**Hand-over note after the customer visit: tilt-tray parcel sorting robot**

The customer runs parcel hubs and repairs its own machines. It wants a small robot that carries one parcel across a raised deck, stops beside a chute and tips the parcel off its tray sideways. Chutes lie on both sides of each lane.

- Volume: 3,000 a year.
- Parcels: cartons and mailers up to 5 kg and 330 x 380 mm. They must slide off at a friction of up to 0.7.
- Driving: 2.5 m/s, 1.5 m/s² when pulling away, and turning on the spot, the robot itself inside a 500 mm circle.
- Height: 200 mm at most with the tray level.
- Chutes: the mouths begin 200 mm from the lane's centre line. The tray must be fully tipped within 2 s.
- Deck: dips and seams up to 3 mm; friction of the dusty mat 0.6. 125 kHz tags and small magnets in the mat must be read at full speed.
- Chargers, already installed: two contacts 27 mm apart, 54 mm above the deck, 27 V and 40 A. A full charge may take 10 minutes and must last 4 hours.
- Safety: it must see a robot standing ahead. If power fails it must stop within 2 m from full speed, laden. A finger caught under the closing tray may get 140 N at most.
- Handling: one person lifts it off the deck, so 12 kg empty at most.
- Repairs: worn tyres and blown fuses are changed without opening the housing.
- Surroundings: indoors, with much paper dust.

Price: middle of the market. They compare purchase and repair costs together.

We have a normal machine builder's shop with machining, sheet metal, welding and assembly, and regular suppliers of castings, mouldings, extrusions, gears, springs, printed parts and electronics.

## Design

**What the deck and the parcel ask for**

I work with 10.2 kg empty, the sum of the pieces, and 15.2 kg laden, or 149 N. Pulling away takes 15.2 x 1.5 = 23 N, plus about 3 N of rolling drag. Chutes on both sides don't need a tray that tips both ways, because the robot can turn round on the spot. With one tipping direction, one hinge and one drive are enough.

**Where the tray hinges**

The tray's discharge side is a ramp that rises at 29°, so that parcels stay on while driving. The tray must therefore tip about 70° before the ramp falls steeply enough.

A pivot under the tray's middle fails on height. Even a flat tray, 164 mm from middle to lip, drops its lip by 164 x sin 42° = 110 mm. Over a housing that needs 90 mm for its battery, the pivot alone reaches 200 mm. A hinge at the housing's upper side edge (x -165, z 118) fits, but the tipped lip then stops 211 mm from the centre line, and a robot that stands more than 11 mm off its line would drop parcels short of the chute.

I put the hinge low inside the body, at x -140 and z 70. Two gooseneck arms rise from it through slots in the shell. The tray turns 71° and its lip reaches 239 mm. The ramp then falls 41.6°, and tan 41.6° = 0.888.

**Tipping and holding without a brake**

A 5 kg parcel 140 mm from the hinge gives 6.9 N m, and the tray makes it about 8. A 6 N m gear motor straight on the hinge would be overloaded by that, and would need a brake. The same motor on a 23 mm crank, with a 102 mm link to a 40 mm rocker, stands at dead centre with the tray level and again with it tipped. The worst crank torque is about 3.5 N m.

The link's line passes 110 x sin 18.2° = 34 mm from the hinge. With 15 N m allowed for starting, it pulls 15 / 0.034 = 440 N. That acts 34 mm in front of the gear's face, beyond the shaft's end, so the shaft's 800 N side rating has to be confirmed for this overhang. The stroke with a full load is 1.5 s.

The link is rigid only in pull. In closing it pushes through a spring of 71 to 136 N, and its rod slides up to 20 mm, so a trapped object can hold the tray 30° open while the crank runs home. Late in the stroke the load's weight swings over the hinge and would run on against that spring. A polyurethane-sleeved bar behind the arms stops it. Four rubber rests carry the level tray on the road.

**Wheels that the operator can change**

Each wheel needs 26 x 0.035 / 2 = 0.46 N m. An inboard gear motor would do it, but adds gears that wear at the operator's expense. A hub motor rated at 0.85 N m and 74 rad/s drives the 70 mm wheel directly. The polyurethane tyre is bonded to an aluminium hub face, which comes off from outside by three screws.

The fixed axle is 12 mm 42CrMo4 with a 6 mm bore for the cable. The tyre's middle stands 73 mm beyond the clamp. At three times 75 N, half the laden weight, the moment is 16.4 N m and the stress at the flat 16,400 / 143 = 115 MPa. A milled saddle holds the axle, and a dowelled cap on its flat takes the motor's reaction.

**Keeping weight on the drive wheels**

Rigid castors at both ends would bridge a dip and hang the drive wheels over it. Each castor therefore sits on a sprung arm that gives way at 17 N and rises 5 mm to a buffer, at 23.5 N. That leaves (149 - 47) / 2 = 51 N on each drive wheel, or 31 N of grip at 0.6. Pulling away needs 13 N.

**Housing, sheet and machined pieces**

At 3,000 a year, moulds pay for the shell (PC-ABS, 2.5 mm), the skirt and tray (ABS) and the wheel hoods. They ask for draft, even walls and one slide each in shell and skirt. Shell and skirt part along a wavy seam with a lapped lip. Eight pillars carry the shell.

The base plate, tilt frame and castor arms are 4 mm 5052, laser-cut, the last two also bent. Bearing seats are reamed after bending, so that bends don't spoil their line. The tilt arms are 8 mm 6061 and the tray carrier 6 mm. The arms stand 55 and 115 mm ahead of the tray's middle, so the rear one carries nearly twice the load's moment: 15 x 115 / 60 = 29 N m, or 29,000 / 341 = 85 MPa in its neck. A small, heavy parcel 60 mm toward the far side and the rear makes that 85 x 200 / 140 x 175 / 115 = 185 MPa. 6061-T6 yields at about 240, but fatigue has to be worked out, and may ask for a deeper neck. The hinge shaft and crank are C45. Saddles are milled, since a casting would need its seat and dowel holes machined anyway.

Hoods over the motors meet curbs on the skirt and keep the dust that the wheels throw up from encoders and boards. The wheel bearings have seals of their own.

**Energy, sensing and leads**

A battery charged at 2C needs over half an hour. Lithium titanate takes the charger's 40 A, which is 14C for 2.9 Ah: 4.4 minutes at full current, plus the taper. The charging pads are gold-plated brass.

The tag loop is 140 mm long, so a tag stays under it for 0.14 / 2.5 = 56 ms. Two range sensors look out through a smoked window. When power fails, the motors' own voltage switches a resistor across them.

The tray holds no electrics, so no lead bends in use. Wheel cables leave through the axles. Plugs are keyed, and none fits a socket of another voltage. Motors, gear, battery, castors, bearings and switches are bought.

**Assembly and repair**

The base plate takes nuts, dowels, pillars, saddles, castor units, hoods and boards. The tilt unit is built on the bench and bolted down. Skirt, contacts, wheels and battery follow, then shell, carrier and tray. The fuse pulls out from below, behind a snap plug.

**Check against the brief**

The model below still lacks a softer link spring, covers for the arm slots, seals for the castor holes, a nose bumper and a mushroom head on the stop button. All must be worked out before its release.

- 5 kg: to be tested. The crank needs 3.5 of its 6 N m with the load in the middle, and about 3.5 x 200 / 140 = 5 N m with a small, heavy parcel 60 mm toward the far side. The gear's side rating must also hold at the link's overhang, and the rear arm's neck against fatigue.
- 330 x 380 mm parcels: to be tested. The largest rest on the rim, not on the floor.
- Friction 0.7: met by angle, up to 0.88; real mailers to be tested.
- 2.5 m/s: met until 1 mm is off the tyre's radius. The tread is then gone, and the tyre is changed. The motors are wound for 2.5 / 0.034 = 74 rad/s, at 3% more current, because a winding for new tyres would give only 2.4 m/s at that wear.
- 1.5 m/s²: met, also in a dip while the castors stay off their buffers.
- 500 mm turning circle: met, 449 mm over the housing.
- 200 mm height: met, 192 mm, of which 15 mm raise the tray to spare fingers.
- Chute at 200 mm: met, 239 mm at the middle of the lip.
- Tipped within 2 s: met, 1.5 s for half a crank turn, or 20 rpm of the gear motor's 60.
- 3 mm dips: met driving straight, with 5 mm of castor travel. It is 5 x 60 / 70 = 4.3 mm when a castor trails toward its arm's pivot in a turn on the spot. That leaves 0.3 mm over the dip and 1 mm of tyre wear, so the tolerances of castor, arm and tyre must still be summed. Travel of 3.7 mm would leave 3.2 mm in that turn, and the castors would reach their buffers as the tyres wear. The longer travel takes less than 2 N off each drive wheel.
- Tags and magnets at full speed: to be tested.
- Charger contacts: met; pads 27 mm apart at 54 mm.
- 10 minute charge: to be tested, because of the taper.
- 4 hours: to be tested. 70 Wh allows 17 W on average, which is tight: the main board takes up to 7 W, and drag at full speed 3 x 2.5 = 7.5 W. The motor board's electronics, losses, starts and tipping are to be added up, and a larger battery fitted if they exceed the rest.
- Seeing a robot ahead: to be tested.
- Stop within 2 m: to be tested; I estimate 1.7 m. The brake starts at about 30 N a wheel, against 31 N of grip in a dip, so there it can slip briefly.
- 140 N on a finger: missed when the tray is held far open. With a gap of 10 mm between housing and tray floor, a 15 mm finger 30 mm from the hinge would get about 4.4 / 0.03 = 150 N, so the gap is 25 mm and leaves it free. Under the arms the gap is 6 mm, and 73 mm from the hinge that finger gets about 4.4 / 0.073 = 60 N. But anything that holds the tray more than 30° open, such as a finger on end, meets a solid link. The link needs a softer spring with travel for the whole stroke, 2 x 23 = 46 mm, for which room must be found.
- 12 kg: met by estimate, 10.2 kg.
- Tyre and fuse without opening the housing: met.
- Paper dust: to be tested; it can still enter at the arm slots and the castors, whose holes need seals.
- Middle price: not costed; purchase and repairs must be reckoned together before release.

The arm slots are open, so hands stay off a running deck. A rule alone won't protect fingers, so each slot needs a cover that moves with its arm. How it follows the arm through 71° and still lets the shell come off has to be worked out.

Still open: there is no bumper; the pillars are for kicks, not for a crash at speed, so the nose needs a bumper that takes one. The stop button is small, 8 mm, and needs a mushroom head for emergencies. There is no parking brake, so the customer must say whether its decks slope. One trade-off I accept: reaching the boards takes fourteen screws, six for the tray and eight for the shell.

design.py (build123d, millimetres) builds the pieces and their assembly, and ends with product, the parts list, where each made piece names the folder of its shop programs. Its other words: bodies: what moves as one, the first standing still; joins: how the copies of a body hold; joints: a tree, each at 0 in the pose drawn; loose: taken away before the rest moves; stops: copies that meet at the end of a range; loops: pins that close a linkage; followers: pushed along until they touch; rolls: how it runs on the floor; springs: their two ends; cables: drawn only; order: each copy with the way it comes from, and how far; show: about six seconds of the product at work; along: threaded on before the wire is fixed; carries: the load of its use; yearly: how many are made in a year; spec: the ratings, loads, sizes and flows of such a product; drives: what moves each axis; tools: tool points with their payload; tolerances: datums, sizes and fits that matter, by piece. Part 1 of 3:

FILE: design.py
"""Tilt-tray parcel sorting robot. It drives toward -y and tips its tray toward -x."""

import functools
import math

from build123d import *


def polar(radius, angle, about=(0, 0)):
    return about[0] + radius * math.cos(math.radians(angle)), about[1] + radius * math.sin(math.radians(angle))


def slope(angle):
    return math.tan(math.radians(angle))


def at_height(points, z):
    return [(x, y, z) for x, y in points]


def crossing(a, reach_a, b, reach_b):
    """The point at these distances from a and b, on the left of the line from a to b."""
    span = math.dist(a, b)
    turn = math.acos((reach_a**2 + span**2 - reach_b**2) / (2 * reach_a * span))
    return polar(reach_a, heading(a, b) + math.degrees(turn), a)


def heading(a, b):
    return math.degrees(math.atan2(b[1] - a[1], b[0] - a[0]))


# Body
HALF_W, HALF_L = 175, 220  # at the seam's lowest level
SIDE_R, END_R, CORNER_R = 2200, 240, 68  # in plan
TOP, EDGE_R = 118, 20
CLEARANCE, FOOT_R = 8, 10
WALL, SKIRT_WALL = 2.5, 3
SHELL_DRAFT, SKIRT_DRAFT = 1.5, 1
SKIRT_STEP = 0.7  # the skirt stands in from the shell at the corners
SEAM_LOW, SEAM_NOSE, SEAM_WHEEL, SEAM_TAIL, SEAM_GAP = 39, 48, 73, 77, 1
LAP_H, LAP_LIP, LAP_PLAY, LAP_TOP = 5, 1.2, 0.25, 66  # the shell's lip laps a tongue on the skirt, which lines the two up and shares a knock between them
SEAM_TURN_X, SEAM_TURN_Y = 140, 160  # where the seam is lowest
SIDE_SEAM = [(0, SEAM_WHEEL), (30, 69), (66, 58), (108, 45), (SEAM_TURN_Y, SEAM_LOW)]  # y, z
NOSE_SEAM = [(0, SEAM_NOSE), (70, 43), (SEAM_TURN_X, SEAM_LOW)]  # x, z
TAIL_HALF = 38
TAIL_SEAM = [(47, 68), (95, 50), (SEAM_TURN_X + 10, SEAM_LOW)]  # x, z
WINDOW = [(135, 93), (128, 82), (49, 78), (44, 67)]  # x, z of the right half
PANE_T, PANE_PLAY, PANE_FLANGE, PANE_FLANGE_T, PANE_BEVEL = 2, 0.2, 4, 1.6, 0.4
NOTCH_W, NOTCH_Z, NOTCH_INSET = 9, 97, 11
NOTCH_SIDE_Y, NOTCH_NOSE_ANGLE, NOTCH_TAIL_ANGLE = 55, 36, 31
WELL_D, WELL_Z, WELL_WALL = 6.6, 94.5, 2  # screw wells under the notches
ARM_YS = (-55, -115)
SLOT_X, SLOT_W = (-145, 28), 10
REST_X, REST_Y, REST_D, REST_H, REST_STUD_L = 54, 182, 15, 30, 10
RECESS_D, RECESS_DEEP = 20, 2  # each rest stands in a recess
REST_Z = TOP - RECESS_DEEP
RIB_T, RIB_H, RIB_YS, RIB_HALF = 1.4, 6, (-150, -85, -10, 55, 120), 135
ARCH_R, ARCH_TIP = 38.5, 20
PANEL_Y = HALF_L - 3.5  # flat of the tail panel
PANEL_W, PANEL_Z, PANEL_FLARE, PANEL_RIM, PANEL_RIM_H, PANEL_PLAY = 66, 46, 3, 2, 2.5, 0.3  # its frame shields the stop button
PAD_W, PAD_H, PAD_X, PAD_Z = 23, 10, 13.5, 54
PAD_T, PAD_PROUD, PAD_SCREWS, PAD_TAP = 13, 5.5, {4: -5.5, 5: 5.5}, 8.3  # the pads meet the charger first; thread and place of their screws
BUTTON_X, BUTTON_Z, BUTTON_D = 20, 68.5, 8
SWITCH_X, SWITCH_Z, SWITCH_BEZEL = 83, 29, (33, 14)  # the main switch, in the tail and clear of the charger
SWITCH_CUT, SWITCH_SEAT, SWITCH_SEAT_DEEP = (30, 11), (34, 15), 0.8  # the usual cut-out for a slim rocker, in a flat seat

# Tray
TRAY_Z, TRAY_T, TRAY_BLEND, TRAY_CORNER_R = 143, 3.5, 16, 65  # 25 mm over the housing, to leave a finger free
TRAY_SIDE, TRAY_END = (164, 2500, 1), (208, 235, 0.42)  # distance from the middle and radius at the lip's height; how the distance grows with each mm of height
TRAY_LIP, TRAY_CREST, TRAY_LIP_R = 167, 192, 1
TRAY_RIM = [(0, TRAY_CREST), (30, 189), (62, 180), (95, 171), (140, TRAY_LIP)]  # x, z
RAMP_UNDER = 32  # the rise of the discharge side
RAMP_TOP = 29  # its wall thins toward the lip, so that this face falls 42 degrees at full tilt
TRAY_SCREW_XS, TRAY_SCREW_YS = (-56, 20), (-135, -35, 50, 135)
TRAY_SCREWS = [(x, y) for x in TRAY_SCREW_XS for y in TRAY_SCREW_YS]
TRAY_PAD_D, TRAY_GATE_D, TRAY_PAD_H = 19, 4, 1
TRAY_BUSH_D, TRAY_FLANGE_D, TRAY_FLANGE_T, TRAY_PLAY = 11, 16, 1.5, 0.3  # the bushes take the screws' force, and the tray can grow round them
TRAY_ACCESS_D = 10  # over the carrier's screws, so that tray and carrier come off as one
BAND_H, BAND_T, BAND_PLAY = 6, 2, 1  # the rib round the carrier
PARCEL_ROWS = [(0, 204, 170), (6, 217, 169), (26, 210, 164), (68, 166, 120)]  # height, width, length
PARCEL_FLAP_Z, PARCEL_FLAP_GAP = 61, 1.5
PARCEL_AT = (-7, -50)

# Wheels
WHEEL_D, TYRE_W, TRACK, TYRE_EDGE_R = 70, 24, 344, 6
AXLE_Z = WHEEL_D / 2
TREAD_N, TREAD_W, TREAD_DEEP, TREAD_LAND = 30, 1.4, 1, 6
TREAD_LINE = 0.5  # depth of the groove round the middle
HUB_D, HUB_X, DISH_D, DISH_FLOOR_D, DISH_DEEP = 46, 186, 41, 28, 5
HUB_EYE = 5  # a screw in this thread pushes a worn wheel off its motor

# Standard parts
CLEAR = {2: 2.4, 3: 3.4, 4: 4.5, 5: 5.5}  # ISO 273 medium
PITCH = {2: 0.4, 3: 0.5, 4: 0.7, 5: 0.8, 6: 1}
CAP_HEAD = {2: (3.8, 1.5), 4: (7, 3), 5: (8.5, 4)}  # ISO 4762: head, key
LOW_KEY = {3: 2, 4: 2.5, 5: 3}  # ISO 7380 and ISO 10642
SUNK_HEAD = 2.24  # ISO 10642, times the thread
CLINCH = {4: (5.4, 7.9), 5: (6.4, 8.7)}  # shank, body
M4_NUT = (4, 7, 3.2)  # ISO 4032
STANDOFF_D, INSERT_D, INSERT_L = 4.2, 5, 8
DOWEL_D, DOWEL_L = 4, 12
WHEEL_BEARING = (12, 17.1, 28, 8)  # 6001: bore, inner ring, outside, width
HINGE_BEARING, HINGE_FLANGE = (12, 14.6, 21, 5), (23, 1.1)  # F6801
CIRCLIPS = {12: (11.5, 1.1, 1, 1.8, 3.3), 8: (7.6, 0.9, 0.8, 1.5, 3.2)}  # DIN 471: groove, its width, thickness, back, lug
CIRCLIP_D, CIRCLIP_SLOT = CIRCLIPS[12][:2]
KEY_W, KEY_L, KEY_PROUD, KEYWAY_DEEP = 4, 14, 1.5, 1.8  # DIN 6885 A, 12 mm
LINK_PIN = (8, 16, 6, 11, 13, 5.5)  # ISO 7379: shoulder, its length, thread, its length, head, its height
LINK_ROD, SPRING_SCREW, BUFFER_SCREW = (6, 80, 5, 9.5, 10, 4.5), (8, 25, 6, 11, 13, 5.5), (8, 12, 6, 11, 13, 5.5)
SHELL_SCREW = (4, 2, 3, 5, 6, 2.5)  # its shoulder stands on the pillar, and takes the screw's force off the shell
STUD_CLIP = (2.9, 8, 0.25)  # push-on ring: over its teeth, outside, thickness
BUSH_D, BUSH_L, BUSH_FLANGE_D, BUSH_FLANGE_T = 10, 7.5, 15, 1
PIVOT_D, PIVOT_L, PIVOT_BUSH = 6, 40, (8, 4, 12)  # ISO 2338; its bush: outside, length, flange
LEAD_IN, BOND, SLIP, DRAFT = 0.5, 0.06, 0.02, 0.6  # chamfer; play for glue; play to slide; draft of ribs
TIGHT, GRIP, RING_GRIP, SOFT_GRIP = 0.04, 0.02, 0.01, 0.2  # interference between made pieces; on ground pins; on bearing rings; in polyurethane

# Chassis
BASE_Z, BASE_T, BASE_INSET = 13.5, 4, 6
DECK = BASE_Z + BASE_T
PILLAR_L, PILLAR_AF, PILLAR_FOOT_TAP, PILLAR_HEAD_TAP = 75, 10, (4, 14), (3, 7)  # the eight bear 2.3 kN at the shell's top
PILLAR_TOP = DECK + PILLAR_L
REST_BOSS_D, REST_BOSS_H = 10, REST_STUD_L
SKIRT_SCREWS = [(side * x, y) for side in (1, -1) for x, y in ((100, -165), (150, 70), (96, 170))]
SKIRT_CUP_D = 10
WHEEL_CUTS = [(103.5, 51), (158.5, 72)]  # for rotor and tyre: inner end, width
FLOOR_CUT_W, CURB_T, CURB_PLAY, TONGUE_W = 44, 1.8, 0.2, 49
HATCH_D, HATCH_WAY_D, HATCH_WELL_D, HATCH_Z = 30, 32.5, 37, CLEARANCE + 2  # the fuse is changed from below, behind a plug that snaps into a well in the floor
HATCH_HEAD, HATCH_FINGERS = (35, 1.5), (6, 10, 1.35, 0.5)  # the plug's fingers: number, length, thickness, barb
BASE_WINDOWS = [((0, 0), 76, 60), ((69, 97), 100, 64), ((78, -95), 68, 48)]  # under floor board, battery and main board
SHEET_T = 2  # brackets and strap; bends have an inner radius of one thickness

# Hub motor, along its axle
TYRE_X = ((TRACK - TYRE_W) / 2, (TRACK + TYRE_W) / 2)
HUB_T, HUB_FLANGE_T, HUB_PCD, HUB_SCREWS = 8, 3, 18, 3
RIM_D, RIM_L, RIM_PLAY = 57, HUB_X - HUB_T - TYRE_X[0], 0.08  # the hub face's rim carries the tyre, and slides over the rotor
CUP_D, CUP_BORE, CUP_STEP_D, CUP_L, CUP_END_T = 54, 49, 46, 65, 4.5
COVER_SCREWS, COVER_SCREW_Z, COVER_SCREW_R, COVER_BORE = 3, 5, 26.6, 33
RELIEF_D, RELIEF_L = 24, 1  # the shoulders meet the outer rings only
END_PLAY = 0.2  # in the cover, so that its screws never load the balls
COVER_BOSS_D, COVER_BOSS_L, COVER_T, COVER_SPIGOT_L = 34, 5, 3, 9
COVER_SEAT_Z = 2
COVER_L = COVER_BOSS_L + COVER_T + COVER_SPIGOT_L
STATOR_D, STATOR_BORE, STATOR_L, STATOR_YOKE_D, STATOR_DEEP = 44, 14, 28, 22, 18
TEETH, TOOTH_W, TOOTH_TIP, COIL_END, POLES, AIR_GAP = 18, 2.4, 1.5, 4, 20, 0.4
HALL_BOARD = (18, 38, 1.2)
CODE_RING_D, CODE_GAP = 42, 0.6
READ_HEAD, READ_HEAD_AT, READ_SCREW_Y, READ_SCREW_PITCH, READ_TAP = (18, 12, 5.4), (-5, 17), 19, 12, 5.5
AXLE_D, AXLE_BORE, AXLE_FLAT, AXLE_COLLAR_D, AXLE_PORT_W, AXLE_PORT_L = 12, 6, 5, 16, 5, 13
PORT_SLEEVE_T, PORT_SLEEVE_L, AXLE_SLEEVE = 0.4, 4.5, (4, AXLE_BORE, 10)
SADDLE_L, SADDLE_W, SADDLE_GAP, CAP_W, CAP_T = 24, 46, 0.3, 36, 10  # the cap screws take 3 N m
SADDLE_YS, SADDLE_DOWEL_D = (-12, 12), DOWEL_D + 0.03
DOWEL_POSITION, SADDLE_DOWEL_POSITION = 0.03, 0.02  # the zones of the dowel holes in the base plate and in the saddle
SADDLE_SCREWS, SADDLE_DOWELS = [(x, y) for x in (-7, 7) for y in SADDLE_YS], [(0, y) for y in SADDLE_YS]  # right through, for the plate below and the cap above
CAP_X, CAP_REBATE = (-15, 11.5), 1.5
SADDLE_H = AXLE_Z + AXLE_FLAT - SADDLE_GAP - DECK
CUP_X = HUB_X - HUB_T - CUP_L
COVER_X = CUP_X - COVER_T - COVER_BOSS_L
STATOR_X = CUP_X + STATOR_DEEP
BEARING_XS = (COVER_X + COVER_SEAT_Z, CUP_X + CUP_L - CUP_END_T - RELIEF_L - WHEEL_BEARING[3])
SADDLE_FACE_X = COVER_X - CODE_GAP - READ_HEAD[2]
SADDLE_X = SADDLE_FACE_X - SADDLE_L / 2
AXLE_X = SADDLE_FACE_X - SADDLE_L - 3
AXLE_FLAT_L = SADDLE_L + 0.2
AXLE_SPACER = (AXLE_D + 0.1, AXLE_COLLAR_D, BEARING_XS[0] - SADDLE_FACE_X)  # between saddle and bearing: it sets the encoder's gap, and the dowelled cap lets that grow by 0.1 at most
AXLE_PORT_X = STATOR_X - 2 - AXLE_PORT_L / 2

# Wheel wells: a hood over each motor meets a curb and a tongue on the skirt, and leaves the encoder on the clean side
HOOD_X, HOOD_R, HOOD_T, HOOD_EYE_R = (108.5, 170), CUP_D / 2 + 2, 1.5, CODE_RING_D / 2 + 2
HOOD_SCREWS, HOOD_FOOT_W = [(118, -36), (146, -36)], 11

# Tilt drive
HINGE, MOTOR_AT = (-140, 70), (-30, 70)
ROCKER, CRANK, LINK = 40, 23, 102
ROCKER_PIN = crossing(MOTOR_AT, LINK + CRANK, HINGE, ROCKER)  # dead centre with the tray level
TILT = heading(HINGE, crossing(MOTOR_AT, LINK - CRANK, HINGE, ROCKER)) - heading(HINGE, ROCKER_PIN)  # 71 degrees, at the other dead centre
HOME_ANGLE = heading(MOTOR_AT, ROCKER_PIN)
CRANK_PIN = polar(CRANK, HOME_ANGLE, MOTOR_AT)
HOME_AT, HOME_L, HOME_GAP = polar(CRANK + 11, HOME_ANGLE, MOTOR_AT), 26, 0.8
CARRIER_X, CARRIER_L, CARRIER_T, CARRIER_R = (-66, 30), 290, 6, 10
CARRIER_WINDOW_W, CARRIER_WINDOWS = 52, [(-104, -66), (-26, 40), (60, 125)]
CARRIER_Z = TRAY_Z - TRAY_PAD_H - CARRIER_T
ARM_T, ARM_KNEE, ARM_NECK, ARM_BEAM, ARM_REACH = 8, (65, 10), 16, 12, 166
ARM_HUB_R, ARM_HUB_BLEND = 16, 6  # the hub carries the whole tipping moment from lobe to neck, past the pin's hole
ARM_TOP = CARRIER_Z - HINGE[1]
ARM_SCREW_XS, ARM_LEAD_IN = (-50, -16, 18), 0.3
CARRIER_SCREWS = [(x, y) for y in ARM_YS for x in ARM_SCREW_XS]
CROSS_PIN_D, CROSS_PIN_L, CROSS_PIN_WALL, CROSS_PIN_ANGLE = 4, 2 * ARM_HUB_R, 0.8, 120  # ISO 8752
EYE_R = 7.5
CRANK_T, CRANK_R = 14, 14
# The link is rigid when it pulls the tray up, and a spring when it pushes it down: on a finger or a fallen item its rod slides through the trunnion, and the crank runs on to home
LINK_T, LINK_BORE, LINK_STROKE, LINK_TAP = 13.5, 10.5, 20, 11.5
TRUNNION_W, TRUNNION_H, TRUNNION_PLAY, TRUNNION_END = 12, 14, 0.1, 1
TRUNNION_L = CRANK_T + 2 * BUSH_FLANGE_T + TRUNNION_PLAY  # to the circlip
LINK_MOUTH, LINK_SEAT = TRUNNION_W / 2 + LINK_STROKE, LINK_ROD[1] - TRUNNION_W / 2
LINK_SPRING = (10, 1.5, 26, 90, LINK_ROD[1] - TRUNNION_W)  # outside, wire, coils, free and fitted length: 71 N, and 136 N at the end of the stroke
STOP_D, STOP_SLEEVE_D, STOP_REACH, STOP_TAP, STOP_EAR_R = 8, 12, 28, (4, 10), 7  # a sleeved bar behind the arms' necks keeps the tipped tray from running on against that spring
NECK_ANGLE = heading((0, 0), (ARM_KNEE[0] - ARM_NECK / 2, ARM_KNEE[1])) + TILT
STOP_AT = polar(STOP_SLEEVE_D / 2, NECK_ANGLE + 90, polar(STOP_REACH, NECK_ANGLE, polar(ARM_NECK / 2, TILT + 90, HINGE)))
FRAME_X, FRAME_W, FRAME_T, FRAME_LOW = (-156, -2), 104, 4, 24
FRAME_Y, STOP_L = sum(ARM_YS) / 2, FRAME_W - 2 * FRAME_T
FRAME_SCREWS = [(x, y) for x in (-122, -16) for y in (-87, -102)]
FRAME_WINDOW, KEY_HOLE_D = (70, 50), 6.5
FRAME_WINDOW_X = (FRAME_SCREWS[0][0] + FRAME_SCREWS[-1][0]) / 2
MOTOR_Y = FRAME_Y + FRAME_W / 2
LINK_Y = ARM_YS[0] - ARM_T / 2  # the front faces of the crank and the rear arm
ROD_Y = LINK_Y - BUSH_FLANGE_T - LINK_T / 2
MOTOR_DS, MOTOR_LS, MOTOR_PILOT_D, MOTOR_PCD = (50, 42, 38), (58, 62, 19), 35, 44  # gear, motor, encoder; size 050 output flange
MOTOR_SHAFT_D, MOTOR_SHAFT_L = 12, 24.5
SHAFT_D, SHAFT_SEAT_D, SHAFT_BODY_D, SHAFT_L = HINGE_BEARING[0], 14, 16, 114
HINGE_HALF = FRAME_W / 2 + HINGE_FLANGE[1]  # to the bearings' outer faces
CIRCLIP_AT, SHAFT_FLOAT = HINGE_HALF + 0.05, 1  # shoulder and circlip locate the shaft in the rear bearing; it floats in the front one
BEARING_CAP_D, BEARING_CAP_BORE, BEARING_CAP_T, BEARING_CAP_PCD, BEARING_CAP_GAP = 35, 19.5, 3, 29, 0.1  # the cap clamps the bearing's flange to the cheek

# Castors: each hangs on an arm that gives way at 17 N and rises 5 mm to a buffer, so the weight stays on the drive wheels in a dip, over a seam and as the tyres wear
CASTOR_Y, CASTOR_HOLE_D = 175, 56
CASTOR_D, CASTOR_W, CASTOR_H, CASTOR_TRAIL, CASTOR_TOP, CASTOR_TOP_T, CASTOR_PITCH = 30, 12, 40, 10, 38, 1.5, 28
CASTOR_BEARING = (4, 13)  # 624: bore, outside
BLOCK_X, BLOCK_W, BLOCK_H, BLOCK_SCREWS = (-77, -32), 30, 20, [(-53, -9), (-53, 9)]
BLOCK_TOP = DECK + BLOCK_H
PIVOT, PIVOT_PLAY = (-70, DECK + BLOCK_H / 2), 0.25
CASTOR_ARM_T, CASTOR_ARM_W, EAR_R, EAR_L, EAR_RELIEF = 4, 40, 7, 20, 4
EAR_Y = BLOCK_W / 2 + PIVOT_PLAY + BUSH_FLANGE_T  # inner face
CROWN_Z = CASTOR_H + CASTOR_ARM_T
SPRING_AT, BUFFER_AT = (-39, -8), (-39, 8)
CASTOR_SPRING = (12.5, 1.5, 6, 24.5, BLOCK_TOP + SPRING_SCREW[1] - CROWN_Z)  # 39 N, and 53 N with the castor up
CROWN_SLOT = (10, 8.8)  # round the shoulder screws: it is longer toward the castor
BUFFER_D, BUFFER_T = 13, 2.8  # it grips its screw, under the head
BUFFER_Z = BLOCK_TOP + BUFFER_SCREW[1] - BUFFER_T
BUFFER_EDGE = (BUFFER_AT[0] + BUFFER_D / 2, BUFFER_Z)
CASTOR_LIFT = heading(PIVOT, BUFFER_EDGE) - math.degrees(math.asin((CROWN_Z - PIVOT[1]) / math.dist(PIVOT, BUFFER_EDGE)))

# Electrics
BATTERY, BATTERY_AT, BATTERY_STOP_YS = (146, 102, 68), (69, 95), (-12, 12)
BATTERY_PORTS = {"power": ((-1, 0), 20.5, 38), "charge": ((0, 1), 30, 42), "monitor": ((0, -1), 30, 55)}  # face, place along it, height
STRAP_X, STRAP_W, STRAP_FOOT, STRAP_SCREW_Y, FOAM_T, FOAM_FITTED = 63, 20, 19, 64, 3, 2
CONTACT_W, CONTACT_ARCH, CONTACT_BACK, CONTACT_DEEP = 88, (62, 42), 5, 13.5  # the contact block's stand, and its arch over the castor: width, top
CONTACT_FEET = [(-37, 203), (37, 203)]
FUSE_AT, FUSE_BLOCK, FUSE_LUG_Y, FUSE_TAB_Y, TAB_H, FUSE_BLADE_T = (-30, 125), (14, 32, 10), 23, 11, 7, 0.65
CLIPS, TRUNK_Y, TRUNK_Z, HUB_LANE_Y = (5, -35), 36, 21.5, 28.5
ANTENNA_AT, ANTENNA = (100, -120), (44, 14, 0.3)
ANTENNA_LOOP = [(100, -150, 100), (60, -150, 100), (60, -50, 100), (140, -50, 90), (140, -120, 70)]  # lets the shell be laid beside the robot
BOARD_T, BOARD_HOLE_D, BOARD_CORNER_R = 1.6, 3.2, 3
RANGE_Z, RANGE_GAP, RANGE_STUD_X, RANGE_STUD = 80, 2.1, 20, (3, 5, 5)  # board to pane; stud, its length, its shoulder
PANE_Y = -(HALF_L - (RANGE_Z - SEAM_LOW) * slope(SHELL_DRAFT) - PANE_T)
RANGERS = {"far": (-5, (4.9, 2.5, 1.6)), "wide": (5, (4.6, 2, 1.4))}  # VL53L1CB and TMF8821: x, package
SEAL, SEAL_SQUEEZE, SEAL_EYE, SEAL_BAR = (19, 6), 0.3, (2.2, 2.2), 0.6  # the bar parts each sensor's emitter from its receiver, up to the pane
RANGE_LOOP = [(0, -185, RANGE_Z), (110, -168, RANGE_Z), (110, -140, RANGE_Z), (37, -140, RANGE_Z)]  # as the antenna's
TAG_LOOP, TAG_WINDING, FERRITE, FERRITE_GAP = (54, 140), (3, 1.6), (60, 146, 0.8), 24  # a tag is under the loop for 56 ms at full speed; the Hall sensors look through the gap
TAG_LEAD_AT = (25.5, -26)
BOARD_STANDOFF, FLOOR_STANDOFF = 10, 6
FUSE_Z = BASE_Z + BOARD_STANDOFF
BOARDS = {  # size, mounting holes, sockets (kind, x, y, turn)
    "motor": ((96, 110), [(-43, -50), (43, -50), (-43, 50), (43, 50), (5, 0)], {
        "J1": ("power", 28, 48, 180), "J2": ("motor", -20, -46, 0), "J3": ("motor", -20, -17, 0), "J4": ("motor", -20, 12, 0),
        "J5": ("signal", 41, -37, 90), "J6": ("signal", 41, -22.5, 90), "J7": ("home", 41, -9, 90), "J8": ("bus", 41, 7, 90), "J9": ("stop", 41, 25.5, 90)}),
    "main": ((96, 76), [(-43, -33), (43, -33), (-43, 33), (43, 33)], {
        "J1": ("bus", -28, 31, 0), "J2": ("signal", -41, 14, 90), "J3": ("range", -41, -14, 90), "J4": ("monitor", 21, 31, 0)}),
    "floor": ((100, 44), [(-45, -17), (45, -17), (-45, 17), (45, 17)], {"J1": ("signal", 28, -15, 0), "J2": ("loop", 4, -15, 0)}),
    "range": ((50, 18), [(-RANGE_STUD_X, 0), (RANGE_STUD_X, 0)], {"J1": ("range", 0, 0, 0)}),
}
BOARD_AT = {"motor": (-104, 98), "main": (78, -95), "floor": (0, 0)}
SOCKETS = {  # length, width, height, mated height; no plug fits a socket of another voltage
    "motor": (18.6, 7.4, 10, 17.5), "power": (10.2, 5.2, 10.7, 18), "charge": (21, 10, 14, 22),  # Micro-Fit 3.0, XT30, XT90
    "loop": (7.4, 5.8, 7, 10), "home": (9.9, 5.8, 7, 10), "signal": (12.4, 5.8, 7, 10), "stop": (14.9, 5.8, 7, 10), "bus": (17.4, 5.8, 7, 10),  # JST XH, 2 to 6 ways
    "monitor": (8.3, 4.3, 4.2, 7.3), "range": (12, 4.3, 4.2, 7.3),  # JST GH, 4 and 7 ways
}
POWER_PITCH, POWER_PIN_D, CHARGE_PITCH = 5, 1.8, 11  # XT30; XT90


UP = (Align.CENTER, Align.CENTER, Align.MIN)
DOWN = (Align.CENTER, Align.CENTER, Align.MAX)
FAR = 300  # beyond every piece


def plan(z, half_w, half_l, side_r, end_r, corner_r):
    """Bowed sides, bowed ends and round corners."""
    x, y = crossing((half_w - side_r, 0), side_r, (0, half_l - end_r), end_r)
    with BuildSketch(Plane.XY.offset(z)) as outline:
        with BuildLine():
            for s in (1, -1):
                ThreePointArc((s * x, -s * y), (s * half_w, 0), (s * x, s * y))
                ThreePointArc((s * x, s * y), (0, s * half_l), (-s * x, s * y))
        make_face()
        fillet(outline.vertices(), corner_r)
    return outline.sketch


def body_plan(z, inset):
    return plan(z, HALF_W - inset, HALF_L - inset, SIDE_R - inset, END_R - inset, CORNER_R - inset)


@functools.cache
def shell_body(inset=0):
    """The shell's outer form, or the form that lies by inset inside it."""
    with BuildPart() as form:
        extrude(body_plan(0, inset - SEAM_LOW * slope(SHELL_DRAFT)), TOP - inset, taper=SHELL_DRAFT)
        fillet(form.edges().group_by(Axis.Z)[-1], EDGE_R - inset)
    return form.part


@functools.cache
def skirt_body(inset=0):
    """The skirt's outer form, or the form that lies by inset over its floor."""
    side = inset * SKIRT_WALL / WALL
    with BuildPart() as form:
        mouth = body_plan(TOP, side + SKIRT_STEP - (TOP - SEAM_LOW) * slope(SKIRT_DRAFT))
        extrude(-mouth.face(), TOP - CLEARANCE - inset, taper=SKIRT_DRAFT)
        fillet(form.edges().group_by(Axis.Z)[0], FOOT_R - side)
        split(bisect_by=PANEL.offset(-side), keep=Keep.BOTTOM)
    return form.part


def wave(plane, points, shift, lead=()):
    """What lies under a symmetric line that runs through lead and points, and ends level."""
    with BuildSketch(plane) as under:
        with BuildLine():
            for side in (1, -1):
                straight, curved = ([(side * u, z + shift) for u, z in run] for run in (lead, points))
                if lead:
                    Polyline(*straight, curved[0])
                first = Vector(curved[1]) - Vector(curved[0]) if lead else (side, 0)
                Spline(*curved, tangents=(first, (side, 0)))
                Polyline(curved[-1], (side * FAR, curved[-1][1]), (side * FAR, -FAR))
            Line((-FAR, -FAR), (FAR, -FAR))
        make_face()
    return under.sketch


@functools.cache
def under_seam(shift=0):
    """All that lies under the wavy seam between shell and skirt."""
    with BuildPart() as under:
        extrude(wave(Plane.YZ, SIDE_SEAM, shift), FAR, both=True)
        Box(2 * FAR, 2 * SEAM_TURN_Y, 2 * FAR, mode=Mode.INTERSECT)
        extrude(wave(Plane.XZ.offset(SEAM_TURN_Y), NOSE_SEAM, shift), FAR - SEAM_TURN_Y, dir=(0, -1, 0))
        extrude(wave(Plane.XZ.offset(-SEAM_TURN_Y), TAIL_SEAM, shift, ((0, SEAM_TAIL), (TAIL_HALF, SEAM_TAIL))), FAR - SEAM_TURN_Y, dir=(0, 1, 0))
    return under.part


def window_prism(grow=0):
    with BuildPart() as prism:
        with BuildSketch(Plane.XZ.offset(SEAM_TURN_Y)):
            Polygon(*[(-x, z) for x, z in WINDOW], *WINDOW[::-1], align=None)
            if grow:
                offset(amount=grow, kind=Kind.INTERSECTION)
        extrude(amount=FAR - SEAM_TURN_Y)
    return prism.part


def notch_places():
    """The eight shell screws, each with its x axis pointing out through the wall."""
    flank, bow = (HALF_W - SIDE_R, 0), math.degrees(math.asin(NOTCH_SIDE_Y / SIDE_R))
    corner = crossing((0, END_R - HALF_L), END_R - CORNER_R, flank, SIDE_R - CORNER_R)
    right = [(polar(SIDE_R - NOTCH_INSET, angle, flank), angle) for angle in (-bow, bow)]
    right.append((polar(CORNER_R - NOTCH_INSET, -NOTCH_NOSE_ANGLE, corner), -NOTCH_NOSE_ANGLE))
    right.append((polar(END_R - NOTCH_INSET, 90 - NOTCH_TAIL_ANGLE, (0, HALF_L - END_R)), 90 - NOTCH_TAIL_ANGLE))
    return [Location((side * x, y, 0), (0, 0, angle if side > 0 else 180 - angle)) for side in (1, -1) for (x, y), angle in right]


def notch_forms(grow, floor):
    """The notches in the shell's top edge, or the walls round them."""
    with BuildPart() as notch:
        with BuildSketch(Plane.XY.offset(floor)):
            with Locations((NOTCH_INSET, 0)):
                SlotCenterToCenter(2 * NOTCH_INSET, NOTCH_W + 2 * grow)
        extrude(amount=TOP + 1 - floor, taper=-SHELL_DRAFT)
    return [place * notch.part for place in notch_places()]


PANEL = Plane((0, PANEL_Y, PAD_Z), x_dir=(-1, 0, 0), z_dir=(0, 1, -slope(SKIRT_DRAFT)))  # as seen from behind
SWITCH_ANGLE = math.degrees(math.acos(SWITCH_X / END_R))
SWITCH_R = END_R - SKIRT_STEP - (SEAM_LOW - SWITCH_Z) * slope(SKIRT_DRAFT) - SWITCH_SEAT_DEEP
SWITCH = Plane((*polar(SWITCH_R, SWITCH_ANGLE, (0, HALF_L - END_R)), SWITCH_Z), x_dir=polar(1, SWITCH_ANGLE + 90), z_dir=polar(1, SWITCH_ANGLE))
BUTTON_ON_PANEL = (-BUTTON_X, BUTTON_Z - PAD_Z)
PADS_ON_PANEL = [(-PAD_X, 0), (PAD_X, 0)]
PAD_LUGS = {d: (u + math.copysign(PAD_X, u), 0) for d, u in PAD_SCREWS.items()}  # M4 on plus and M5 on minus, so the leads can't be swapped
PAD_FIXINGS = {d: (u - math.copysign(PAD_X, u), 0) for d, u in PAD_SCREWS.items()}
PILLARS = [(place.position.X, place.position.Y) for place in notch_places()]
RESTS = [(x, y) for y in (-REST_Y, REST_Y) for x in (-REST_X, REST_X)]


def rest_recesses(grow=0):
    """The recesses that the rests stand in, or the walls round them."""
    with BuildPart() as recesses:
        with Locations(*at_height(RESTS, REST_Z - grow)):
            Cone(RECESS_D / 2 + grow, RECESS_D / 2 + grow + RECESS_DEEP, 3 * RECESS_DEEP, align=UP)
    return recesses.part


@functools.cache
def shell_room():
    """The hollow of the shell, round its screw wells, bosses and ribs."""
    with BuildPart() as room:
        add(shell_body(WALL))
        add(notch_forms(WELL_WALL, PILLAR_TOP), mode=Mode.SUBTRACT)
        with BuildSketch(Plane.XY.offset(TOP - WALL - RIB_H)):
            with Locations(*[(0, y) for y in RIB_YS]):
                SlotOverall(2 * RIB_HALF, RIB_T - 2 * RIB_H * slope(1))
        extrude(amount=RIB_H + 1, taper=-1, mode=Mode.SUBTRACT)
        add(rest_recesses(WALL), mode=Mode.SUBTRACT)
        with Locations(*at_height(RESTS, REST_Z - REST_BOSS_H)):
            Cone(REST_BOSS_D / 2, REST_BOSS_D / 2 + REST_BOSS_H * slope(SHELL_DRAFT), REST_BOSS_H, align=UP, mode=Mode.SUBTRACT)
    return room.part


@functools.cache
def shell_outside():
    """The shell as a solid, with all that is sunk into it from above."""
    with BuildPart() as form:
        add(shell_body())
        add(notch_forms(0, NOTCH_Z), mode=Mode.SUBTRACT)
        with Locations(*at_height(PILLARS, WELL_Z)):
            Cylinder(WELL_D / 2, NOTCH_Z - WELL_Z, align=UP, mode=Mode.SUBTRACT)
            Cylinder(CLEAR[4] / 2, WELL_Z - PILLAR_TOP, align=DOWN, mode=Mode.SUBTRACT)
        with BuildSketch(Plane.XY.offset(TOP - WALL - 1)):
            with Locations(*[(sum(SLOT_X) / 2, y) for y in ARM_YS]):
                RectangleRounded(SLOT_X[1] - SLOT_X[0], SLOT_W, 3)
        extrude(amount=WALL + 2, taper=-SHELL_DRAFT, mode=Mode.SUBTRACT)
        add(rest_recesses(), mode=Mode.SUBTRACT)
        with Locations(*at_height(RESTS, REST_Z)):
            Cylinder(INSERT_D / 2, REST_BOSS_H, align=DOWN, mode=Mode.SUBTRACT)
    return form.part


def lap(inset, height):
    """What lies by inset inside the shell's skin, up to that height over the seam."""
    with BuildPart() as form:
        add(shell_body(inset))
        add(under_seam(height), mode=Mode.INTERSECT)
    return form.part


def make_shell():
    with BuildPart() as shell:
        add(shell_outside())
        add(shell_room(), mode=Mode.SUBTRACT)
        add(under_seam(), mode=Mode.SUBTRACT)
        add(lap(LAP_LIP, LAP_H), mode=Mode.SUBTRACT)
        add(window_prism(), mode=Mode.SUBTRACT)
    return shell.part


def window_layer(grow, outer, inner):
    """The window's outline, grown, between two depths under the shell's skin."""
    with BuildPart() as layer:
        add(window_prism(grow))
        add(shell_body(outer), mode=Mode.INTERSECT)
        add(shell_body(inner), mode=Mode.SUBTRACT)
    return layer.part


def make_window():
    with BuildPart() as window:
        add(window_layer(PANE_FLANGE, WALL, WALL + PANE_FLANGE_T))  # bonding flange
        add(window_layer(-PANE_PLAY, 0, WALL + 1))
        chamfer(window.faces().sort_by_distance((0, -FAR, RANGE_Z))[0].edges(), PANE_BEVEL)
        add(window_layer(-PANE_PLAY - PANE_T, PANE_T, 3 * WALL), mode=Mode.SUBTRACT)
        with Locations(Plane.XZ.offset(-PANE_Y - RANGE_GAP)), Locations((-RANGE_STUD_X, RANGE_Z), (RANGE_STUD_X, RANGE_Z)):  # studs for the range board
            Cone(RANGE_STUD[2] / 2, RANGE_STUD[2] / 2 + 0.1, RANGE_GAP, align=UP)
            Cone(RANGE_STUD[0] / 2 - RANGE_STUD[1] * slope(DRAFT), RANGE_STUD[0] / 2, RANGE_STUD[1], align=DOWN)
    return window.part


def make_light_seal():
    with BuildPart() as seal:
        with BuildSketch():
            RectangleRounded(*SEAL, 1.5)
        extrude(amount=RANGE_GAP + SEAL_SQUEEZE, taper=3)
        for x, package in RANGERS.values():
            with Locations((x, 0)):
                Box(*package, align=UP, mode=Mode.SUBTRACT)
                with GridLocations(SEAL_EYE[0] + SEAL_BAR, 0, 2, 1):
                    Box(*SEAL_EYE, RANGE_GAP + SEAL_SQUEEZE, align=UP, mode=Mode.SUBTRACT)
    return seal.part


def wheel_curbs():
    """The curb round each wheel's opening, and the tongue that rises from it to the code ring."""
    with BuildPart() as curb:
        with BuildSketch(Plane.XY.offset(CLEARANCE + WALL)):
            for x, width in ((HOOD_X[0], TONGUE_W - 2 * CURB_T), (TYRE_X[0] - 4, 2 * ARCH_R + 5)):
                with Locations((x, 0)):
                    Rectangle(FAR - x, width, align=(Align.MIN, Align.CENTER))
            opening = Sketch(faces())
            offset(amount=CURB_T, kind=Kind.INTERSECTION)
            add(opening, mode=Mode.SUBTRACT)
        extrude(amount=BASE_Z - CURB_PLAY - CLEARANCE - WALL, taper=DRAFT)
        with BuildSketch(Plane.XY.offset(CLEARANCE + WALL)):
            with Locations((HOOD_X[0], 0)):
                Rectangle(CURB_T, TONGUE_W, align=(Align.MAX, Align.CENTER))
        extrude(amount=AXLE_Z - CURB_PLAY - CLEARANCE - WALL, taper=DRAFT)
        with Locations((HOOD_X[0], 0, AXLE_Z)):
            Cylinder(HOOD_EYE_R, 4 * CURB_T, rotation=(0, 90, 0), mode=Mode.SUBTRACT)
    return [Rot(0, 0, turn) * curb.part for turn in (0, 180)]


@functools.cache
def skirt_room():
    """The hollow of the skirt, round the wheels' curbs and the cups that the base plate lies on."""
    with BuildPart() as room:
        add(skirt_body(WALL))
        with Locations(*at_height(SKIRT_SCREWS, CLEARANCE)):
            Cone(SKIRT_CUP_D / 2 + WALL + 1, SKIRT_CUP_D / 2 + WALL - 0.5, BASE_Z - CLEARANCE, align=UP, mode=Mode.SUBTRACT)
        add(hatch_well(WALL), mode=Mode.SUBTRACT)
        add(wheel_curbs(), mode=Mode.SUBTRACT)
    return room.part


def hatch_well(grow=0):
    with BuildPart() as well:
        with Locations((*FUSE_AT, CLEARANCE)):
            Cone(HATCH_WELL_D / 2 + grow + 1, HATCH_WELL_D / 2 + grow, HATCH_Z + grow - CLEARANCE, align=UP)
    return well.part


def wheel_arches():
    with BuildPart() as arch:
        with BuildSketch(Plane.YZ.offset(TYRE_X[0] - 3)):
            with Locations((0, AXLE_Z)):
                Circle(ARCH_R)
                Trapezoid(2 * ARCH_R + 2 * AXLE_Z * slope(3), AXLE_Z, 87, align=(Align.CENTER, Align.MAX))
                Trapezoid(2 * ARCH_TIP + 2 * AXLE_Z * slope(3), WHEEL_D, 87, align=(Align.CENTER, Align.MIN))
        extrude(amount=2 * TYRE_W)
        with BuildSketch(Plane.XY.offset(CLEARANCE)):
            with Locations((HOOD_X[0], 0)):
                RectangleRounded(HALF_W - HOOD_X[0], FLOOR_CUT_W, 4, align=(Align.MIN, Align.CENTER))
        extrude(amount=WALL, both=True)  # the rotor dips through the floor
    return [Rot(0, 0, turn) * arch.part for turn in (0, 180)]


@functools.cache
def skirt_outside():
    """The skirt as a solid, with all that is sunk into it from below."""
    with BuildPart() as form:
        add(skirt_body())
        add(wheel_arches(), mode=Mode.SUBTRACT)
        with Locations(*at_height(SKIRT_SCREWS, CLEARANCE)):
            Cone(SKIRT_CUP_D / 2 + 1, SKIRT_CUP_D / 2, BASE_Z - WALL - CLEARANCE, align=UP, mode=Mode.SUBTRACT)
            Cylinder(CLEAR[4] / 2, BASE_Z - CLEARANCE, align=UP, mode=Mode.SUBTRACT)
        add(hatch_well(), mode=Mode.SUBTRACT)
        for places, d in ((at_height([(0, -CASTOR_Y), (0, CASTOR_Y)], CLEARANCE), CASTOR_HOLE_D), ([(*FUSE_AT, HATCH_Z)], HATCH_D)):
            with Locations(*places):
                Cylinder(d / 2, 2 * WALL + 1, mode=Mode.SUBTRACT)
    return form.part


def panel_notch(grow=0):
    """The notch in the tail that the contact block stands in."""
    with BuildPart() as notch:
        with BuildSketch(Plane.XZ.offset(-PANEL_Y)):
            with Locations((0, PANEL_Z - grow)):
                Trapezoid(PANEL_W + 2 * grow + 2 * TOP * slope(PANEL_FLARE), TOP, 90 - PANEL_FLARE, rotation=180, align=(Align.CENTER, Align.MAX))
        extrude(amount=2 * WALL, both=True)
    return notch.part


def make_skirt():
    with BuildPart() as edge:
        add(lap(LAP_LIP + LAP_PLAY, LAP_H - SEAM_GAP))
        split(bisect_by=Plane.XY.offset(LAP_TOP), keep=Keep.BOTTOM)
        add(under_seam(-SEAM_GAP))
    with BuildPart() as skirt:
        add(skirt_outside())
        add(skirt_room(), mode=Mode.SUBTRACT)
        add(edge.part, mode=Mode.INTERSECT)
        add(panel_notch(), mode=Mode.SUBTRACT)
        for size, depth in ((SWITCH_SEAT, 0), (SWITCH_CUT, SKIRT_WALL)):  # the switch goes in square to the wall, and the mould's slide leaves to the rear
            with BuildSketch(SWITCH.offset(-depth)) as mouth:
                Rectangle(*size)
            for way in (SWITCH.z_dir, (0, 1, 0)):
                extrude(mouth.sketch, 2 * SKIRT_WALL, dir=way, mode=Mode.SUBTRACT)
    return skirt.part


def panel_outline(depth, inset, top):
    """The tail panel's outline up to the height top, that far outside the skirt's face."""
    low, high = PANEL_Z - PAD_Z + inset, top - PAD_Z
    foot, head = (PANEL_W / 2 - inset + (v - low + inset) * slope(PANEL_FLARE) for v in (low, high))
    with BuildSketch(PANEL.offset(depth)) as outline:
        Polygon((-foot, low), (foot, low), (head, high), (-head, high), align=None)
        fillet(outline.vertices(), 1)
    return outline.sketch


def stand_outline(depth, inset, top):
    """The outline of the contact block's stand; its draft leaves the soles level."""
    sole = PANEL.to_local_coords(Vector(0, PANEL_Y + depth + (DECK - PAD_Z) * slope(SKIRT_DRAFT), DECK + inset)).Y
    with BuildSketch(PANEL.offset(depth)) as outline:
        with Locations((0, sole)):
            Rectangle(CONTACT_W - 2 * inset, top - PAD_Z - sole, align=(Align.CENTER, Align.MIN))
    return outline.sketch


def contact_room():
    """The hollow of the contact block, open to the front and to the top, round the pads' sleeve and the bar that they are screwed to."""
    front = -CONTACT_BACK - CONTACT_DEEP
    with BuildPart() as room:
        extrude(stand_outline(front, WALL, SEAM_TAIL + WALL), CONTACT_DEEP - WALL, taper=SKIRT_DRAFT)
        extrude(panel_outline(PAD_PROUD - PAD_T, PANEL_PLAY + WALL, SEAM_TAIL + 1), CONTACT_BACK, taper=SKIRT_DRAFT)
        with BuildSketch(PANEL.offset(-WALL)):
            Rectangle(2 * PAD_X + PAD_W + 2 * WALL, PAD_H + 2 * WALL)
        extrude(amount=-CONTACT_BACK, taper=SKIRT_DRAFT, mode=Mode.SUBTRACT)
        with BuildSketch(PANEL.offset(PAD_PROUD - PAD_T)):
            Rectangle(2 * PAD_X, PAD_H + 2 * PANEL_RIM)
        extrude(amount=-WALL, taper=SKIRT_DRAFT, mode=Mode.SUBTRACT)
        with BuildSketch(Plane.XY.offset(DECK + WALL / 2)):  # the feet are slotted from the front
            with Locations(*CONTACT_FEET):
                Circle(CLEAR[4] / 2)
                Trapezoid(CLEAR[4] + 2 * CONTACT_DEEP * slope(1), CONTACT_DEEP, 89, align=(Align.CENTER, Align.MAX))
        extrude(amount=WALL, both=True)
    return room.part


def make_contact_block():
    top = SEAM_TAIL - SEAM_GAP
    with BuildPart() as block:
        extrude(stand_outline(-CONTACT_BACK - CONTACT_DEEP, 0, top + CONTACT_DEEP * slope(SKIRT_DRAFT)), CONTACT_DEEP, taper=SKIRT_DRAFT)
        extrude(panel_outline(-CONTACT_BACK, PANEL_PLAY, top), CONTACT_BACK + PANEL_RIM_H, taper=SKIRT_DRAFT)
        extrude(panel_outline(PANEL_RIM_H, PANEL_PLAY + PANEL_RIM, top - PANEL_RIM), -PANEL_RIM_H, taper=SKIRT_DRAFT, mode=Mode.SUBTRACT)
        add(contact_room(), mode=Mode.SUBTRACT)
        with BuildSketch(PANEL):
            with Locations((0, CONTACT_ARCH[1] - PAD_Z)):
                RectangleRounded(CONTACT_ARCH[0], PAD_Z, 6, align=(Align.CENTER, Align.MAX))
        extrude(amount=-CONTACT_BACK - CONTACT_DEEP, taper=SKIRT_DRAFT, mode=Mode.SUBTRACT)
        with BuildSketch(PANEL):
            with Locations(*PADS_ON_PANEL):
                Rectangle(PAD_W + 0.5, PAD_H + 0.5)
        extrude(amount=PAD_PROUD - PAD_T, taper=DRAFT, mode=Mode.SUBTRACT)
        with BuildSketch(PANEL):
            with Locations(BUTTON_ON_PANEL):
                Circle(BUTTON_D / 2 + 0.15)
            for d, place in PAD_FIXINGS.items():
                with Locations(place):
                    Circle(CLEAR[d] / 2)
        extrude(amount=-PAD_T, mode=Mode.SUBTRACT)
    return block.part


def arch_section(x, r):
    """An arch about the axle that stands on the floor at z = 0."""
    with BuildSketch(Plane.YZ.offset(x)) as section:
        with Locations((0, AXLE_Z)):
            Circle(r)
            Trapezoid(2 * r + 2 * AXLE_Z * slope(1), AXLE_Z, 89, align=(Align.CENTER, Align.MAX))
    return section.sketch


def hood_form(grow, end):
    """The room round rotor and tyre as far out as end, or the form that lies by grow outside it."""
    with BuildPart() as form:
        for x, r in ((HOOD_X[0], HOOD_R), (WHEEL_CUTS[1][0], ARCH_R)):
            with BuildPart():
                with BuildSketch(Plane.XY.offset(DECK)):
                    with Locations((end, 0)):
                        Rectangle(end - x + grow, FAR, align=(Align.MAX, Align.CENTER))
                extrude(amount=WHEEL_D, taper=DRAFT)
                extrude(arch_section(0, r + grow), FAR, mode=Mode.INTERSECT)
    return form.part


def hood_eye():
    """The opening in the hood's end, for the code ring and the skirt's tongue."""
    with BuildPart() as eye:
        with BuildSketch(Plane.YZ.offset(HOOD_X[0])):
            with Locations((0, AXLE_Z)):
                Circle(HOOD_EYE_R)
                Trapezoid(TONGUE_W + 1, AXLE_Z, 90 - DRAFT, align=(Align.CENTER, Align.MAX))
        extrude(amount=2 * HOOD_T, both=True)
    return eye.part


def make_wheel_well():
    with BuildPart() as hood:
        add(hood_form(HOOD_T, HOOD_X[1]))
        with BuildSketch(Plane.XY.offset(DECK)):
            for x, y in HOOD_SCREWS:
                SlotCenterPoint((x, y / 2), (x, y), HOOD_FOOT_W)
        extrude(amount=SHEET_T, taper=2)
        with Locations(*at_height(HOOD_SCREWS, DECK + SHEET_T)):
            Hole(CLEAR[4] / 2, SHEET_T)
        add([hood_form(0, HUB_X), hood_eye()], mode=Mode.SUBTRACT)
    return hood.part


def tray_plan(z, inset):
    """The lip's outline, drawn in or out to the height z. Each half shrinks toward the middle, which carries the discharge ramp through both its corners."""
    (half_w, side_r, side_flare), (half_l, end_r, end_flare) = ((half - inset * math.hypot(1, flare), r - inset, flare) for half, r, flare in (TRAY_SIDE, TRAY_END))
    lip, rise = plan(0, half_w, half_l, side_r, end_r, TRAY_CORNER_R - inset).wire(), z - TRAY_LIP
    ramp_flare = 1 / slope(RAMP_UNDER + (RAMP_TOP - RAMP_UNDER) * inset / TRAY_T)
    halves = [scale(split(lip, Plane.YZ, keep), (1 + flare * rise / half_w, 1 + end_flare * rise / half_l, 1), about=(0, 0, 0)) for keep, flare in ((Keep.TOP, side_flare), (Keep.BOTTOM, ramp_flare))]
    with BuildSketch(Plane.XY.offset(z)) as outline:
        make_face([edge for half in halves for edge in half.edges()])
    return outline.sketch


def tray_bowl(inset):
    """The tray's underside, or the face that lies by inset above it, carried on past the rim."""
    with BuildPart() as bowl:
        loft([tray_plan(z + inset, inset) for z in (TRAY_Z, TRAY_CREST + 3)], ruled=True)
        fillet(bowl.faces().sort_by(Axis.Z)[0].edges(), TRAY_BLEND - inset)
    return bowl.part


def tray_band():
    with BuildPart() as band:
        for grow, taper, mode in ((BAND_PLAY + BAND_T, 1, Mode.ADD), (BAND_PLAY, -1, Mode.SUBTRACT)):
            extrude(carrier_plan(TRAY_Z, grow), -BAND_H, taper=taper, mode=mode)
    return band.part


def carrier_plan(z, grow=0):
    with BuildSketch(Plane.XY.offset(z)) as outline:
        with Locations((sum(CARRIER_X) / 2, 0)):
            RectangleRounded(CARRIER_X[1] - CARRIER_X[0] + 2 * grow, CARRIER_L + 2 * grow, CARRIER_R + grow)
    return outline.sketch

@functools.cache
def tray_outside():
    with BuildPart() as form:
        add([tray_bowl(0), tray_band()])
        with Locations(*at_height(RESTS, REST_Z + REST_H)):  # seats for the rests
            Cone(REST_D / 2 + 4, REST_D / 2 + 1, 4, align=DOWN, mode=Mode.SUBTRACT)
        for places, d in ((TRAY_SCREWS, TRAY_PAD_D), ([(0, 0)], TRAY_GATE_D)):  # pads that lie on the carrier
            with Locations(*at_height(places, TRAY_Z)):
                Cone(d / 2, d / 2 + TRAY_PAD_H / 4, TRAY_PAD_H, align=DOWN)
    return form.part


@functools.cache
def tray_room():
    with BuildPart() as room:
        add(tray_bowl(TRAY_T))
        with Locations(*at_height(RESTS, REST_Z + REST_H + TRAY_T - 0.5)):  # the floor rises over each seat
            Cone(REST_D / 2 + 8, REST_D / 2 + 1.5, TRAY_T, align=DOWN, mode=Mode.SUBTRACT)
        with Locations(*at_height(TRAY_SCREWS, TRAY_Z + TRAY_T)):  # the bushes lie flush
            Cylinder(TRAY_FLANGE_D / 2 + TRAY_PLAY, TRAY_FLANGE_T, align=DOWN)
            Cylinder(TRAY_BUSH_D / 2 + TRAY_PLAY, TRAY_T + TRAY_PAD_H, align=DOWN)
        with Locations(*at_height(CARRIER_SCREWS, TRAY_Z)):
            Cone(TRAY_ACCESS_D / 2, TRAY_ACCESS_D / 2 + TRAY_T * slope(2), TRAY_T, align=UP)
    return room.part


def under_rim(shift=0):
    with BuildPart() as under:
        extrude(wave(Plane.XZ, TRAY_RIM, shift), FAR, both=True)
    return under.part


def make_tray():
    with BuildPart() as tray:
        add(tray_outside())
        add(under_rim(), mode=Mode.INTERSECT)
        fillet([e for e in tray.edges() if min((e @ t).Z for t in (0, 0.5, 1)) > TRAY_LIP - 0.5 and not (e.geom_type == GeomType.LINE and abs(e.center().X) < TRAY_RIM[-1][0] + 1)], TRAY_LIP_R)
        add(tray_room(), mode=Mode.SUBTRACT)
    return tray.part


def make_parcel():
    with BuildPart() as parcel:
        for z, width, length in PARCEL_ROWS:
            with BuildSketch(Plane.XY.offset(z)):
                RectangleRounded(width, length, 6)
        loft(ruled=True)
        with BuildSketch(Plane.XY.offset(PARCEL_FLAP_Z)):  # the seam under the flap
            with Locations((0, -PARCEL_ROWS[-1][2] / 2)):
                Rectangle(PARCEL_ROWS[-1][1], FAR, align=(Align.CENTER, Align.MAX))
        extrude(amount=PARCEL_FLAP_GAP, mode=Mode.SUBTRACT)
    return parcel.part


def half_section(points):
    """The section of a turned piece, from (radius, z)."""
    with BuildSketch(Plane.XZ) as section:
        with BuildLine():
            Polyline(*points, close=True)
        make_face()
    return section.sketch


def make_ring(bore, outside, width):
    with BuildPart() as ring:
        Cylinder(outside / 2, width, align=UP)
        Hole(bore / 2)
    return ring.part


def tray_bush_profile():
    """The outside, from the foot."""
    r, top = TRAY_BUSH_D / 2, TRAY_T + TRAY_PAD_H
    return [(r - 0.3, 0), (r, 0.3), (r, top - TRAY_FLANGE_T), (TRAY_FLANGE_D / 2, top - TRAY_FLANGE_T), (TRAY_FLANGE_D / 2, top)]


def make_tray_bush():
    outside = tray_bush_profile()
    with BuildPart() as bush:
        revolve(half_section([(0, 0), *outside, (0, outside[-1][1])]), Axis.Z)
        with Locations((0, 0, outside[-1][1])):  # for ISO 10642 M4
            CounterSinkHole(CLEAR[4] / 2, round(SUNK_HEAD * 4) / 2, counter_sink_angle=90)
    return bush.part


def make_tyre():
    outer, seat, lip, half = WHEEL_D / 2, (RIM_D + BOND) / 2, (HUB_D + BOND) / 2, TYRE_W / 2
    step = HUB_X - HUB_T + HUB_FLANGE_T - TRACK / 2
    with BuildPart() as grooves:
        with BuildSketch(Plane.XZ):
            with Locations((outer - TYRE_EDGE_R + 1, 0)):
                Rectangle(TYRE_EDGE_R, TYRE_W + 2, align=(Align.MIN, Align.CENTER))
            RectangleRounded(WHEEL_D - 2 * TREAD_DEEP, TYRE_W - 2 * TREAD_DEEP, TYRE_EDGE_R - TREAD_DEEP, mode=Mode.SUBTRACT)
            Rectangle(2 * WHEEL_D, TREAD_LAND, mode=Mode.SUBTRACT)
        extrude(amount=TREAD_W / 2, both=True)
    with BuildPart() as tyre:
        revolve(half_section([(seat, -half), (outer, -half), (outer, half), (lip, half), (lip, step), (seat, step)]), Axis.Z)
        fillet(tyre.edges().filter_by(GeomType.CIRCLE).group_by(SortBy.RADIUS)[-1], TYRE_EDGE_R)
        with PolarLocations(0, TREAD_N, 180 / TREAD_N):
            add(grooves.part, mode=Mode.SUBTRACT)
        Torus(outer + TREAD_W - TREAD_LINE, TREAD_W, mode=Mode.SUBTRACT)
    return tyre.part


def hub_profiles():
    """The rim's outside and bore from its open end; the nave and the dish from the outer face."""
    c = LEAD_IN
    return ([(RIM_D / 2 - c, -RIM_L), (RIM_D / 2, c - RIM_L), (RIM_D / 2, HUB_FLANGE_T - c)],
            [(CUP_D / 2 + c, -RIM_L), (CUP_D / 2, c - RIM_L), (CUP_D / 2, 0), (0, 0)],
            [(HUB_D / 2 - 1, HUB_T), (HUB_D / 2, HUB_T - 1), (HUB_D / 2, HUB_FLANGE_T), (RIM_D / 2 - c, HUB_FLANGE_T)],
            [(DISH_D / 2, HUB_T), (DISH_FLOOR_D / 2, HUB_T - DISH_DEEP), (0, HUB_T - DISH_DEEP)])


def make_hub_face():
    rim, bore, nave, dish = hub_profiles()
    with BuildPart() as hub:
        revolve(half_section([*bore[::-1], *rim, *nave[::-1], *dish]), Axis.Z)
        Hole(HUB_EYE / 2)
        with PolarLocations(HUB_PCD / 2, HUB_SCREWS):
            Hole(CLEAR[3] / 2)
    return hub.part


def cover_screws(z):
    """The heads of the screws that go through the cup's wall into the cover."""
    return [Rot(0, 0, k * 360 / COVER_SCREWS) * Location((COVER_SCREW_R, 0, z), (0, 90, 0)) for k in range(COVER_SCREWS)]


def cup_profiles():
    """Outside and bore, from the open end. The seat is for a 6001."""
    c, r, seat, floor = LEAD_IN, (CUP_D - RIM_PLAY) / 2, (WHEEL_BEARING[2] - RING_GRIP) / 2, BEARING_XS[1] - CUP_X
    magnets, end = STATOR_DEEP + STATOR_L, CUP_L - CUP_END_T
    return ([(r, 0), (r, CUP_L - 2 * c), (r - 2 * c, CUP_L), (0, CUP_L)],
            [(CUP_BORE / 2 + 0.3, 0), (CUP_BORE / 2, 0.3), (CUP_BORE / 2, magnets), (CUP_STEP_D / 2, magnets), (CUP_STEP_D / 2, floor), (seat + c, floor), (seat, floor + c),
             (seat, end - RELIEF_L), (RELIEF_D / 2, end - RELIEF_L), (RELIEF_D / 2, end), (0, end)])


def make_rotor_cup():
    outside, bore = cup_profiles()
    with BuildPart() as cup:
        revolve(half_section(outside + bore[::-1]), Axis.Z)
        with Locations(*cover_screws(COVER_SCREW_Z)), Locations((0, 0, LEAD_IN)):  # for ISO 10642 M3, sunk under the skin
            CounterSinkHole(CLEAR[3] / 2, SUNK_HEAD * 3 / 2 + LEAD_IN, CUP_D - CUP_BORE, counter_sink_angle=90)
        with Locations((0, 0, CUP_L)), PolarLocations(HUB_PCD / 2, HUB_SCREWS):
            Cylinder(3 / 2, CUP_END_T, align=DOWN, mode=Mode.SUBTRACT)
    return cup.part


def cover_profiles():
    """Boss, spigot and bore, each from its free end. The 6001 finds its place in the seat, and is bonded there."""
    c, boss, spigot, seat = LEAD_IN, (COVER_BOSS_D - BOND) / 2, (CUP_BORE - SLIP) / 2, (WHEEL_BEARING[2] + BOND / 2) / 2
    r, face, floor, mouth = (CUP_D - RIM_PLAY) / 2, COVER_L - COVER_SPIGOT_L, COVER_SEAT_Z - END_PLAY, COVER_SEAT_Z + WHEEL_BEARING[3]
    return ([(boss - c, 0), (boss, c), (boss, COVER_BOSS_L), (r, COVER_BOSS_L)],
            [(spigot - c, COVER_L), (spigot, COVER_L - c), (spigot, face), (r, face), (r, COVER_BOSS_L)],
            [(COVER_BORE / 2, COVER_L), (COVER_BORE / 2, mouth + c), (seat + c, mouth + c), (seat, mouth), (seat, floor), (RELIEF_D / 2, floor), (RELIEF_D / 2, 0)])


def make_motor_cover():
    boss, spigot, bore = cover_profiles()
    with BuildPart() as cover:
        revolve(half_section(boss[:-1] + spigot[::-1] + bore), Axis.Z)
        with Locations(*cover_screws(CUP_X - COVER_X + COVER_SCREW_Z)):
            Hole(3 / 2, COVER_SCREW_R / 2)
    return cover.part


def axle_profiles():
    """The clamped end and the outer end, each up to the collar. The inner 6001 is pressed on; the outer one, which comes pressed in the cup, slides on."""
    c, shank, journal, seat, collar = LEAD_IN, (AXLE_D - SLIP) / 2, (AXLE_D + RING_GRIP) / 2, (STATOR_BORE - BOND) / 2, AXLE_COLLAR_D / 2
    inner, outer = (x - AXLE_X for x in BEARING_XS)
    width, stator = WHEEL_BEARING[3], STATOR_X - AXLE_X
    return ([(shank - c, 0), (shank, c), (shank, inner - 2), (journal, inner - 1), (journal, inner + width), (collar, inner + width)],
            [(shank - c, outer + width), (shank, outer + width - c), (shank, outer), (seat - 0.3, outer), (seat, outer - 1), (seat, stator), (collar, stator)])
